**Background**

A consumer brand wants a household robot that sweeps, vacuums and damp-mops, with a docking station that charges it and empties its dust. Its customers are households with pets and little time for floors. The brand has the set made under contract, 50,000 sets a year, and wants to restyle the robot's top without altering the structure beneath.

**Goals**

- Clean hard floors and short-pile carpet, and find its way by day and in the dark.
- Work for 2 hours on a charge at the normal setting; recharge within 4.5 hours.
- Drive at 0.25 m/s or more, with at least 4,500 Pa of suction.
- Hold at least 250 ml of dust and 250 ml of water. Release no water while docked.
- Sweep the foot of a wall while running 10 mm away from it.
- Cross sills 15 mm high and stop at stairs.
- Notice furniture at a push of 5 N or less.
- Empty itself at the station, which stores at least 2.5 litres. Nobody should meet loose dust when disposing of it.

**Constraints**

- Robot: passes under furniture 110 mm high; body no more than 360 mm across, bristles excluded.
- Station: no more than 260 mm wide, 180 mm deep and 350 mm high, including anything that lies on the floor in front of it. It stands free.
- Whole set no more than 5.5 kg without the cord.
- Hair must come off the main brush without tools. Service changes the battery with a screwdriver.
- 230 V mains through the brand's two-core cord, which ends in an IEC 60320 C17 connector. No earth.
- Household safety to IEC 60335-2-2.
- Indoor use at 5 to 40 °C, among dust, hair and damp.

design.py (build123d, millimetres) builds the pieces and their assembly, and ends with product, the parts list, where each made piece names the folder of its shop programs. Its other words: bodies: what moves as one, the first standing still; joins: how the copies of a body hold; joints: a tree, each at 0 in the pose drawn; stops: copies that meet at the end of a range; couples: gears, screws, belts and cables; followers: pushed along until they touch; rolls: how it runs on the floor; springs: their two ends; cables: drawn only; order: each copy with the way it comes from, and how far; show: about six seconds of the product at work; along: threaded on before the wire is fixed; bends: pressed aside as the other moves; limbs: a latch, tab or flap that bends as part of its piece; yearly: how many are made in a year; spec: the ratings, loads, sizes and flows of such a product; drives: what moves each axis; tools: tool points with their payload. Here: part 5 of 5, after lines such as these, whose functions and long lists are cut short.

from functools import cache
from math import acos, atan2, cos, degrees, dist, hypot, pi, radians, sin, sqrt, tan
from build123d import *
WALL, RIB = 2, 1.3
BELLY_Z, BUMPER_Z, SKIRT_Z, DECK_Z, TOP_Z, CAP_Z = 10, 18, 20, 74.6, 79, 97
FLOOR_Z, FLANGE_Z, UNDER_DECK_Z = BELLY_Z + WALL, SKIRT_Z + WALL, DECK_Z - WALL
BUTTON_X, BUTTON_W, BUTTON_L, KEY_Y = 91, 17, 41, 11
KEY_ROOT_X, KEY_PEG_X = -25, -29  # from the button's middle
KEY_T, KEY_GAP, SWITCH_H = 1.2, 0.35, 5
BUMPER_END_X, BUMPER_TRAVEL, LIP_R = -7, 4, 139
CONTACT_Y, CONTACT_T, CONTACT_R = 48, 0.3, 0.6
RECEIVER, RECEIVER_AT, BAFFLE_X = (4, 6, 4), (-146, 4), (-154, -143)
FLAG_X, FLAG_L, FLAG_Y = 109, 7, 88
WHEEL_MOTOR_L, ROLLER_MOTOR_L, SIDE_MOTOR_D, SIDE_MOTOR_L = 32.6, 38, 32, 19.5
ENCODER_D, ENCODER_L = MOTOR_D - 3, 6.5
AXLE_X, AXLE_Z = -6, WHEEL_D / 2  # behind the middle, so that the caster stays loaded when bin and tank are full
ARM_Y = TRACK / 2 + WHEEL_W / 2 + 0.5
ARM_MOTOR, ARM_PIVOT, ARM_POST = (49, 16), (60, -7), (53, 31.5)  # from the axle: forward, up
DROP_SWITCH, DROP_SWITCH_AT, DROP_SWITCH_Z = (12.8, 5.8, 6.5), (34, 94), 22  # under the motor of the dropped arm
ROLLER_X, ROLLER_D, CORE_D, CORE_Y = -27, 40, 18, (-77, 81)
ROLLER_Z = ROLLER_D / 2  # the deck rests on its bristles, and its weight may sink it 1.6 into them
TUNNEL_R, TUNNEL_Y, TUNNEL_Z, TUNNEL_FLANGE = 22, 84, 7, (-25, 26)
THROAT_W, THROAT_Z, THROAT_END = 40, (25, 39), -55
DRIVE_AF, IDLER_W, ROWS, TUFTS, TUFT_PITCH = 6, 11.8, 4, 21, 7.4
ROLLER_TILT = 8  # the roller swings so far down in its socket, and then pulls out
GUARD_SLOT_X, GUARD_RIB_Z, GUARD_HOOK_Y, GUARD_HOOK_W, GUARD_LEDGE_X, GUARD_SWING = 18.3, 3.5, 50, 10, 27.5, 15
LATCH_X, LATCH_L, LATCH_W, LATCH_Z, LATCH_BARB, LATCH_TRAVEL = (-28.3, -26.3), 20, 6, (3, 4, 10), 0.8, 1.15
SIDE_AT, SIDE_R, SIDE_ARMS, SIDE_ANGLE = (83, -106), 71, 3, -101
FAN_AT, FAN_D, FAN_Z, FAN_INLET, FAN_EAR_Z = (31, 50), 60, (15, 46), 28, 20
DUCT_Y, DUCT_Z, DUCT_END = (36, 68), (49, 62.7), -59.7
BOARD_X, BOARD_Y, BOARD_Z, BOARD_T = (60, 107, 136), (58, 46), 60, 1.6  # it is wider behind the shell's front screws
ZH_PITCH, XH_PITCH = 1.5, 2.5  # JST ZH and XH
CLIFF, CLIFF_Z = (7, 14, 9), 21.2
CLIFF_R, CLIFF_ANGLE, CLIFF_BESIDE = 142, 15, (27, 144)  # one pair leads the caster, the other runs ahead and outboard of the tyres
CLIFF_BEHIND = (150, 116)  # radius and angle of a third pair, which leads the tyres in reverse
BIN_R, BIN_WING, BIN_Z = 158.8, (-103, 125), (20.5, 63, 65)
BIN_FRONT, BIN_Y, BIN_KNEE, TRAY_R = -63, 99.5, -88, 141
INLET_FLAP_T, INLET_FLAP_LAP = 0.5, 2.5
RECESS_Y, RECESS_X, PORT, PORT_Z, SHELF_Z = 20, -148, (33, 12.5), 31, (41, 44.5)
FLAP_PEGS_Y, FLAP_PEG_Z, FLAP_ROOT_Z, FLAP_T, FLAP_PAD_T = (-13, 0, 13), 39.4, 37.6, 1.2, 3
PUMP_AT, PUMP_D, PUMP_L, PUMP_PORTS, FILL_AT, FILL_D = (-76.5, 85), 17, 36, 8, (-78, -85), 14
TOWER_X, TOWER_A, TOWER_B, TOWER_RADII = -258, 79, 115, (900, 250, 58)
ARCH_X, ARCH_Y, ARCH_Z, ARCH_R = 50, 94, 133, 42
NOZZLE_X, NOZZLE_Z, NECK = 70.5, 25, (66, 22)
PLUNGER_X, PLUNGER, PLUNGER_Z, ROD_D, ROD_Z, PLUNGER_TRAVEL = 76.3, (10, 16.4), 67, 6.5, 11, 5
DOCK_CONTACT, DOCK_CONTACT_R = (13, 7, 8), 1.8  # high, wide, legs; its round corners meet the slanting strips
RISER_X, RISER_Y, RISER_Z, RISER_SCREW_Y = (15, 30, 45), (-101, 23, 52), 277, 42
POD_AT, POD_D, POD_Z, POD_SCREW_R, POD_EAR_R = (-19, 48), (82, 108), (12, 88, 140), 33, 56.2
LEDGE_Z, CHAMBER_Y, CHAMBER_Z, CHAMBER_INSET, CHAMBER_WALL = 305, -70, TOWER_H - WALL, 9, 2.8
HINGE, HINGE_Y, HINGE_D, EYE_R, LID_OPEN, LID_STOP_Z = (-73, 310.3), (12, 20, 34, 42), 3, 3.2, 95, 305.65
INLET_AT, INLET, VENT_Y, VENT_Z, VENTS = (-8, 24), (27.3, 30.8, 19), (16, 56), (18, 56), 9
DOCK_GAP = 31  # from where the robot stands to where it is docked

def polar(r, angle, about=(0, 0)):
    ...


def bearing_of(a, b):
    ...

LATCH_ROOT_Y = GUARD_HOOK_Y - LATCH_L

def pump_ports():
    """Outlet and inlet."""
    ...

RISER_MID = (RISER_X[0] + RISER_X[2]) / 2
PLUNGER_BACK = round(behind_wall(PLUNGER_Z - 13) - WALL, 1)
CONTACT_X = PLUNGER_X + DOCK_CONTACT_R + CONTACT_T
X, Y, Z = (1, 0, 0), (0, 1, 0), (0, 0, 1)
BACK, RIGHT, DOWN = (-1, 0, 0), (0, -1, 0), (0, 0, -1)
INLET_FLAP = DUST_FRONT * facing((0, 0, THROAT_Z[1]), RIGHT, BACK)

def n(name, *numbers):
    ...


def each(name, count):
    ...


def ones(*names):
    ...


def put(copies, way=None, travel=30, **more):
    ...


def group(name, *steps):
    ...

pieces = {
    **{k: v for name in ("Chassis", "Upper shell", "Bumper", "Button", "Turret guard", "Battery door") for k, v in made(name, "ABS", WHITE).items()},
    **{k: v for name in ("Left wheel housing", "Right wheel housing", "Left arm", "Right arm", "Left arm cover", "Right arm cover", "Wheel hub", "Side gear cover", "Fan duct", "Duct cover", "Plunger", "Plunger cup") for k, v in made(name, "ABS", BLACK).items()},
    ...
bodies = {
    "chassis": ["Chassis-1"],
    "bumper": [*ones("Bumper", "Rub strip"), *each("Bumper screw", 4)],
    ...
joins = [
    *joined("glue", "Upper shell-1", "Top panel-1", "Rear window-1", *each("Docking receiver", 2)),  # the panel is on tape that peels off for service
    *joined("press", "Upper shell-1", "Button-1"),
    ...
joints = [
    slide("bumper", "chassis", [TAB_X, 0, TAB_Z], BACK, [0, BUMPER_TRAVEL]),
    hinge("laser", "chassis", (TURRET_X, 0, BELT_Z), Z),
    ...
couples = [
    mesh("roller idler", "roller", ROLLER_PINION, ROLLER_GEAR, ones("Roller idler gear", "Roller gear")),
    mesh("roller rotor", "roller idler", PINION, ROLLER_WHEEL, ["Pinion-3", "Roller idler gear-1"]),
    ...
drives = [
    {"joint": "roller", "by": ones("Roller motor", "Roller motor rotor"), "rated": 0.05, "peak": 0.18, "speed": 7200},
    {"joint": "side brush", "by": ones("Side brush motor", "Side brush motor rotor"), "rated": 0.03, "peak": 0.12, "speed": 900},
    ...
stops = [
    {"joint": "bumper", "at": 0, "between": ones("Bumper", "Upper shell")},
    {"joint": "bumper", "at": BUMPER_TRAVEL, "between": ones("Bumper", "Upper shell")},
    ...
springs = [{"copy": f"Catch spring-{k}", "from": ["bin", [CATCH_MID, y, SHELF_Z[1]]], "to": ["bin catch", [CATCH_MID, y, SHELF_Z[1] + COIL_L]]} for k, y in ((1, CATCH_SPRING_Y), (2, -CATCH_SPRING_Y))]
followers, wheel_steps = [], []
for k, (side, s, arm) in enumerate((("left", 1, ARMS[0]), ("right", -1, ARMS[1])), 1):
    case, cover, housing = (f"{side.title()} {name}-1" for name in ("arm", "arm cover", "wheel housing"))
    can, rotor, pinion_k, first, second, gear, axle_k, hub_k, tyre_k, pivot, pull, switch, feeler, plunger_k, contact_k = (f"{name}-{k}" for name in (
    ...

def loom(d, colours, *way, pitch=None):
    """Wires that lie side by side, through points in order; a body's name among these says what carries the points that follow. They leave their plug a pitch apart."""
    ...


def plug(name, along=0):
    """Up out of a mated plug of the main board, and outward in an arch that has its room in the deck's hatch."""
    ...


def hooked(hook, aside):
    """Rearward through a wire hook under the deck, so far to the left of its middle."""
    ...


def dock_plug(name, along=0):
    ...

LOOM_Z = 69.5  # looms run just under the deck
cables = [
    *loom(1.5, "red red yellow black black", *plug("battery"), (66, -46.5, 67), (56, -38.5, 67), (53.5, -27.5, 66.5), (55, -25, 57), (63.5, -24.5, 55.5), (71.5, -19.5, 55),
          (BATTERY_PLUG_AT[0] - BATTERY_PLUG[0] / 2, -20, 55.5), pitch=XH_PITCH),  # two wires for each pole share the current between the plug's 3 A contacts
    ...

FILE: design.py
for side, s in (("left", 1), ("right", -1)):
    def on_side(*points):
        return [(x, s * y, z) for x, y, z in points]

    outlet = polar(ENCODER_D / 2, bearing_of(ARM_MOTOR, ARM_PIVOT), ARM_MOTOR)  # the wheel's lead leaves the encoder's rim, and loops past the arm's pivot
    motor_end, cliff_top = (AXLE_X + outlet[0], ARM_Y - WHEEL_MOTOR_L - ENCODER_L / 2, AXLE_Z + outlet[1]), CLIFF_Z + CLIFF[2]
    lead_z, seat_x, drop_z, eye_z = PLUNGER_Z - 5.5, PLUNGER_BACK - PLUNGER_TRAVEL, DROP_SWITCH_Z + 4.6, UNDER_DECK_Z - RECEIVER[2] / 2
    cables += [
        *loom(0.9, "red black orange grey white", *plug(f"{side} wheel"), *on_side((66, 65, 62), (63, 72, 36), (57, 78, 28)), f"{side} arm", *on_side((51, 85, 32), motor_end)),
        *loom(0.8, "yellow black", *plug(f"{side} cliff", -2.5 * ZH_PITCH), *on_side((75, 67, 62), (66, 80, 50), (60, 89, 34), (52, 92, drop_z + 0.5), (DROP_SWITCH_AT[0] + DROP_SWITCH[0] / 2, DROP_SWITCH_AT[1], drop_z))),
        *loom(0.8, "red black white", *plug(f"{side} cliff"), *on_side((81, 68, 63), (77, 86, 61), (70, 112, 57), (67.5, 127, 53), (65.2, 134.6, 51), (59.5, 138.6, 49), (48, 142.3, 46), (32, 144, 40), (*CLIFF_BESIDE, cliff_top))),
        *loom(0.8, "red black white", *plug(f"{side} cliff", 2 * ZH_PITCH), *on_side((89, 65, 63), (100, 68, 60), (113, 65, 57), (125, 58, 50), (135, 42, 39), (*polar(CLIFF_R, CLIFF_ANGLE), cliff_top))),
        # the rear sensor's signal has its own pin; its supply comes on from the side sensor, as the plug has no room for three more pins
        *loom(0.8, "white", *plug(f"{side} cliff", -1.25 * ZH_PITCH), *on_side((79.5, 69, 67), (76.5, 86, 65), (70, 112, 61), (67.5, 127, 57), (65.2, 134.6, 55), (59.5, 138.6, 53), (48, 142.3, 50), (27, 145, 46),
              (-40, 144, 44), (-64, 136, 41), (*polar(*CLIFF_BEHIND), cliff_top))),
        *loom(0.8, "red black", *on_side((CLIFF_BESIDE[0] - 4, CLIFF_BESIDE[1], cliff_top), (20, 145, 38), (-40, 143.5, 37), (-61, 137, 36), (*polar(CLIFF_BEHIND[0], CLIFF_BEHIND[1] - 1), cliff_top))),
        *loom(0.8, "red black white", *plug(f"{side} bumper"), *on_side((95.5, 68, 64), (100.5, 76, 62.5), (102, FLAG_Y - 5, 63))),
        *loom(0.8, "red black white", *plug("rear", 2.5 + 1.3 * s), (80, 46 + s, 66), (60, 46 + s, 68.5), (45, 51 + 1.3 * s, 68), (0, 54.5 + 1.3 * s, 68), (-60, 47 + 2 * s, LOOM_Z), *hooked(0, 1.3 * s),
              (-106 - s, 36 + s, LOOM_Z), (-112 - s, 15 + s, LOOM_Z), *hooked(1, 1.3 * s), *on_side((-135, RECEIVER_AT[1], eye_z), (RECEIVER_AT[0] + RECEIVER[0] / 2, RECEIVER_AT[1], eye_z))),
        *loom(1.2, "red" if s > 0 else "black", "tower", *dock_plug("contacts", s), (-7, -82, 46), (10, -70, lead_z - 2 * s - 3), (26, -68 - s, lead_z - 2 * s - 2), (32.5, -60, lead_z - 2 * s - 2),
              *([(33, 30, lead_z - 3)] if s > 0 else []), (33.5, s * CONTACT_Y - 4, lead_z), (seat_x - 2.5, s * CONTACT_Y, lead_z), (seat_x, s * CONTACT_Y, lead_z),
              f"{side} contact", (ARCH_X + 2, s * CONTACT_Y + 1.5, lead_z + 0.3), (PLUNGER_X - 14, s * CONTACT_Y + 2.2, lead_z + 0.5), (CONTACT_X - DOCK_CONTACT[2], s * CONTACT_Y + DOCK_CONTACT[1] / 2 - 0.8, lead_z + 1)),
    ]

order = [
    *wheel_steps,
    group("caster", put("Caster fork-1"), put("Caster wheel-1", DOWN), put("Caster pin-1", Y)),
    group("roller motor", put(ones("Roller motor", "Roller motor rotor")), put("Pinion-3", RIGHT)),
    group("end cap", put("Roller end cap-1"), put("Bush-5", RIGHT)),
    group("roller", put("Roller core-1"), put("Roller plug-1", RIGHT), put("Roller pin-1", Y), put(each("Bristle row", ROWS), Y, 170), put("@end cap", Y)),
    group("roller case", put("Roller gear case-1"), put(ones("Roller bearing outer ring", "Roller bearing inner ring"), Y)),
    group("guard", put("Brush guard-1"), put("Guard lip-1", X, 5)),
    group("brush deck", put("Brush tunnel-1"), put("Deck end-1", Y), put(each("Deck screw", 3), Y), put("@roller case", RIGHT), put(n("Deck screw", 4, 5, 6), RIGHT),
          put("Gear pin-5", RIGHT), put("@roller motor", Y, 140), put(n("Motor screw", 5, 6), RIGHT), put("Roller gear-1", RIGHT), put("Roller idler gear-1", RIGHT), put("Roller gear cover-1", RIGHT),
          put(each("Roller cover screw", 3), RIGHT)),
    group("side motor", put("Side gear cover-1"), put(ones("Side brush motor", "Side brush motor rotor"), Z), put(n("Motor screw", 7, 8), DOWN), put("Pinion-4", DOWN)),
    group("side drive", put("Side gear case-1"), put(n("Gear pin", 6, 7), Z), put(["First gear-3", "Side brush gear-1"], Z), put("Second gear-3", Z), put("@side motor", Z), put(each("Side cover screw", 3), Z)),
    group("side brush", put(each("Side tuft", SIDE_ARMS)), put("Side brush-1", in_place="poured")),  # it is injection-moulded round the tufts
    group("duct", put("Fan duct-1"), put("Duct cover-1", Z), put("Fan ring-2", DOWN), put("Duct gasket-1", BACK)),
    group("laser", put(ones("Laser scanner base", "Laser scanner head", "Laser motor", "Laser motor pulley", "Laser belt")), put("Laser hood-1", Z)),
    group("bumper", put("Bumper-1"), put("Rub strip-1", X)),
    group("shell", put("Upper shell-1"), put("Rear window-1", BACK), put(each("Docking receiver", 2), DOWN), put(each("Charging strip", 2), BACK), put("Turret guard-1", Z), put(each("Guard screw", 4), Z), put("Turret disc-1", Z), put("@laser", DOWN, 80),
          put(each("Laser screw", 4), DOWN), put(each("Bumper sensor", 2), DOWN), put(each("Sensor screw", 2), DOWN), put("Button-1", Z),
          put(each("Bumper spring", 2), Z), put("@bumper", Z, 70), put(each("Bumper screw", 4), DOWN)),
    group("bin lid", put("Bin lid-1"), put("Bin lid seal-1", DOWN), put(ones("Pleated filter", "Filter edge"), DOWN)),
    group("mop", put("Mop plate-1"), put("Mop cloth-1", DOWN)),
    group("bin", put("Bin body-1"), put("Tank tray-1", DOWN), put(ones("Pump seal", "Outlet gasket", "Inlet flap"), Z, 60),
          put([*ones("Water pump", "Pump contact pads"), *each("Catch spring", 2)], Z, 60), put(["Bin catch-1"], Z), put("@bin lid", Z), put("Tank top-1", Z), put("Fill plug-1", Z),
          put("Emptying flap-1", BACK)),
    group("riser", put("Riser front-1"), put("Riser back-1", BACK), put("Riser gasket-1", Y)),
    group("tower lid", put("Tower lid-1"), put("Lid seal-1", DOWN)),
    group("chamber", put("Bag chamber-1"), put(["Collar holder-1", "Riser gasket-2"], Y, 20), put("Bag sensor-1", RIGHT)),
    group("tower", put("Tower base-1"), put(each("Tower foot", 4), DOWN), put("Mains inlet-1", BACK), put("Beacon-1", X), put(["@left plunger", "@right plunger"], path=[[-40, 0, 0], [0, 0, 110]]),
          put(each("Plunger spring", 2), path=[[-20, 0, 0], [0, 0, 100]]), put(each("Plunger cup", 2), path=[[-15, 0, 0], [0, 0, 110]]), put(each("Cup screw", 4), X),
          put("@riser", path=[[-22, 0, 0], [0, 0, 140]]), put(each("Riser screw", 2), X), put("Nozzle-1", X), put(ones("Power supply", "Tower board"), Z, 150), put(each("Supply screw", 2) + each("Tower board screw", 3), Z),
          put("Exhaust filter-1", path=[[10, 0, 0], [0, 0, 140]]), put("Motor pod-1", Z, 150), put(each("Pod screw", 3), Z, 140), put("Motor cushion-1", Z, 140), put(ones("Tower motor", "Tower motor rotor"), Z, 140),
          put("Motor ring-1", Z), put("Tower shell-1", Z, 170), put("@chamber", Z, 190), put(each("Chamber screw", 3), Z, 180), put("Guard filter-1", Z, 180), put("Dust bag-1", Z, 180), put("@tower lid", Z),
          put("Hinge pin-1", Y, 40), put("Hinge pin-2", RIGHT, 40)),
    put("Chassis-1"),
    put("@caster", DOWN), put("Caster stem-1", Z),
    put([*each("Cliff sensor", 6), "Speaker-1", "Fan ring-1", "Pump contact pins-1"], Z, 70),
    *(put([f"Wheel drop switch-{k}", f"Wheel drop switch plunger-{k}"], Z) for k in (1, 2)),
    put("@brush deck", Z, 80), put("Throat bellows-1", BACK),
    put(["@left module", "@right module"], Z, 80), put(each("Housing screw", 6), DOWN),
    put("@side drive", Z, 70), put(each("Side case screw", 2), Z),
    put(ones("Suction fan", "Suction fan impeller"), Z, 70), put(each("Fan screw", 2), Z, 60),
    put("@duct", Z), put(each("Duct screw", 2), Z),
    put("Battery connector-1", DOWN, 60), put("Main board-1", Z), put(each("Board screw", 4), Z),
    put("@bin", BACK, 110),  # it also slides in last of all, with its catch pressed down
    put("@shell", Z, 70), put(each("Shell screw", 4), DOWN, 70),
    put("Top panel-1", Z),
    put("Battery-1", DOWN, 60), put("Battery door-1", DOWN), put(each("Door screw", 2), DOWN),
    put("@roller", turn={"at": [ROLLER_X, -TUNNEL_Y - 1, ROLLER_Z], "axis": X, "angle": -ROLLER_TILT}, path=[[0, *polar(7.5, -ROLLER_TILT)], [0, 0, -45]]),
    put("@guard", turn={"at": [ROLLER_X + GUARD_LEDGE_X, 0, TUNNEL_Z + WALL], "axis": RIGHT, "angle": GUARD_SWING}, path=[[2.6, 0, 0], [0, 0, -30]]),
    put("@side brush", DOWN), put("Side brush screw-1", DOWN), put("@mop", DOWN),
    put("@tower", BACK),
]

product = {
    "name": "Robot vacuum and mop with laser scanner and self-emptying tower",
    "yearly": 50000,
    "pieces": pieces,
    "bodies": bodies,
    "joins": joins,
    "joints": joints,
    "couples": couples,
    "followers": followers,
    "drives": drives,
    "stops": stops,
    "springs": springs,
    # the bellows' folds press its lip on the bin, where it slides up and down with the deck
    "bends": [*([rubber, copy] for rubber in ones("Nozzle", "Throat bellows") for copy in ones("Bin body", "Tank tray")), ones("Lid seal", "Bag chamber")],
    "limbs": [{"name": "emptying flap", "of": "Emptying flap-1", "box": [[-RECESS_Y, BIN_Z[0], -FLAP_PAD_T - 1], [RECESS_Y, FLAP_ROOT_Z, 1]], "at": [RECESS_X - FLAP_T / 2, 0, FLAP_ROOT_Z], "axis": Y, "range": [0, 60]},
              {"name": "keys", "of": "Button-1", "box": [[KEY_ROOT_X, -BUTTON_L, BOARD_Z], [BUTTON_W, BUTTON_L, TOP_Z]], "at": [BUTTON_X + KEY_ROOT_X, 0, DECK_Z + KEY_T / 2], "axis": Y, "range": [0, 1.15]},
              {"name": "inlet flap", "of": "Inlet flap-1", "box": [[-THROAT_W, -THROAT_W, -1], [THROAT_W, 0, 1]], "at": list((INLET_FLAP * Pos(0, 0, INLET_FLAP_T / 2)).position), "axis": Y, "range": [0, 75]},
              *({"name": f"{side} guard latch", "of": "Brush guard-1", "box": [[LATCH_X[0] - 2, min(ends), -ROLLER_Z], [LATCH_X[1] + 0.5, max(ends), 0]], "at": [ROLLER_X + sum(LATCH_X) / 2, ends[0], TUNNEL_Z],
                 "axis": (0, 0, -s), "range": [0, round(degrees(LATCH_TRAVEL / (LATCH_L + LATCH_W / 2)), 1)]} for side, s in (("left", 1), ("right", -1)) for ends in [(s * LATCH_ROOT_Y, s * (GUARD_HOOK_Y + LATCH_W))])],
    "tools": [{"on": "Bin body-1", "at": [BIN_KNEE, 0, BIN_Z[0] + WALL], "payload_kg": 0.4}],
    "cables": cables,
    "rolls": {"along": X, "wheels": [["left wheel", "Tyre-1"], ["right wheel", "Tyre-2"], ["caster wheel", "Caster wheel-1"]]},
    "order": order,
    "show": [
        {"move": {"roll": 150, "tower": 150, "roller": -1440, "side brush": 720, "laser": 720, "fan": 3600, "inlet flap": 60}, "seconds": 2, "steady": True},
        {"move": {"bumper": BUMPER_TRAVEL, "laser": 900}, "seconds": 0.4},
        {"move": {"bumper": 0, "roll": -DOCK_GAP, "tower": -DOCK_GAP, "laser": 1620, "inlet flap": 0}, "seconds": 2},
        {"move": {"tower fan": 3600, "emptying flap": 50}, "seconds": 0.6, "steady": True},
        {"move": {"emptying flap": 0, "tower lid": LID_OPEN}, "seconds": 1},
    ],
    "spec": {"grams": 5000, "volts": 14.4, "watts": 19, "run_hours": 2, "flows": [
        {"of": "air", "in": [ROLLER_X - TUNNEL_R - 2, 0, sum(THROAT_Z) / 2], "out": [BIN_KNEE, 0, PORT_Z], "open": {"inlet flap": 75}, "bore": 10},
        {"of": "air", "in": [DUCT_END + 4, sum(DUCT_Y) / 2, sum(DUCT_Z) / 2], "out": [*FAN_AT, DUCT_Z[0]], "bore": 10},
        {"of": "air", "in": [TOWER_X + NOZZLE_X - 4, 0, PORT_Z], "out": [TOWER_X + RISER_MID, CHAMBER_Y + 14, RISER_Z], "bore": 12},
        {"of": "air", "in": [TOWER_X + POD_AT[0] - 36, POD_AT[1], POD_Z[1] - 10], "out": [TOWER_X - TOWER_A + 14, sum(VENT_Y) / 2, sum(VENT_Z) / 2], "bore": 4},
        {"of": "water", "in": [*FILL_AT, BIN_Z[1] - 10], "out": [*pump_ports()[0], FLOOR_Z + 1], "bore": 1.5},
    ]},
}
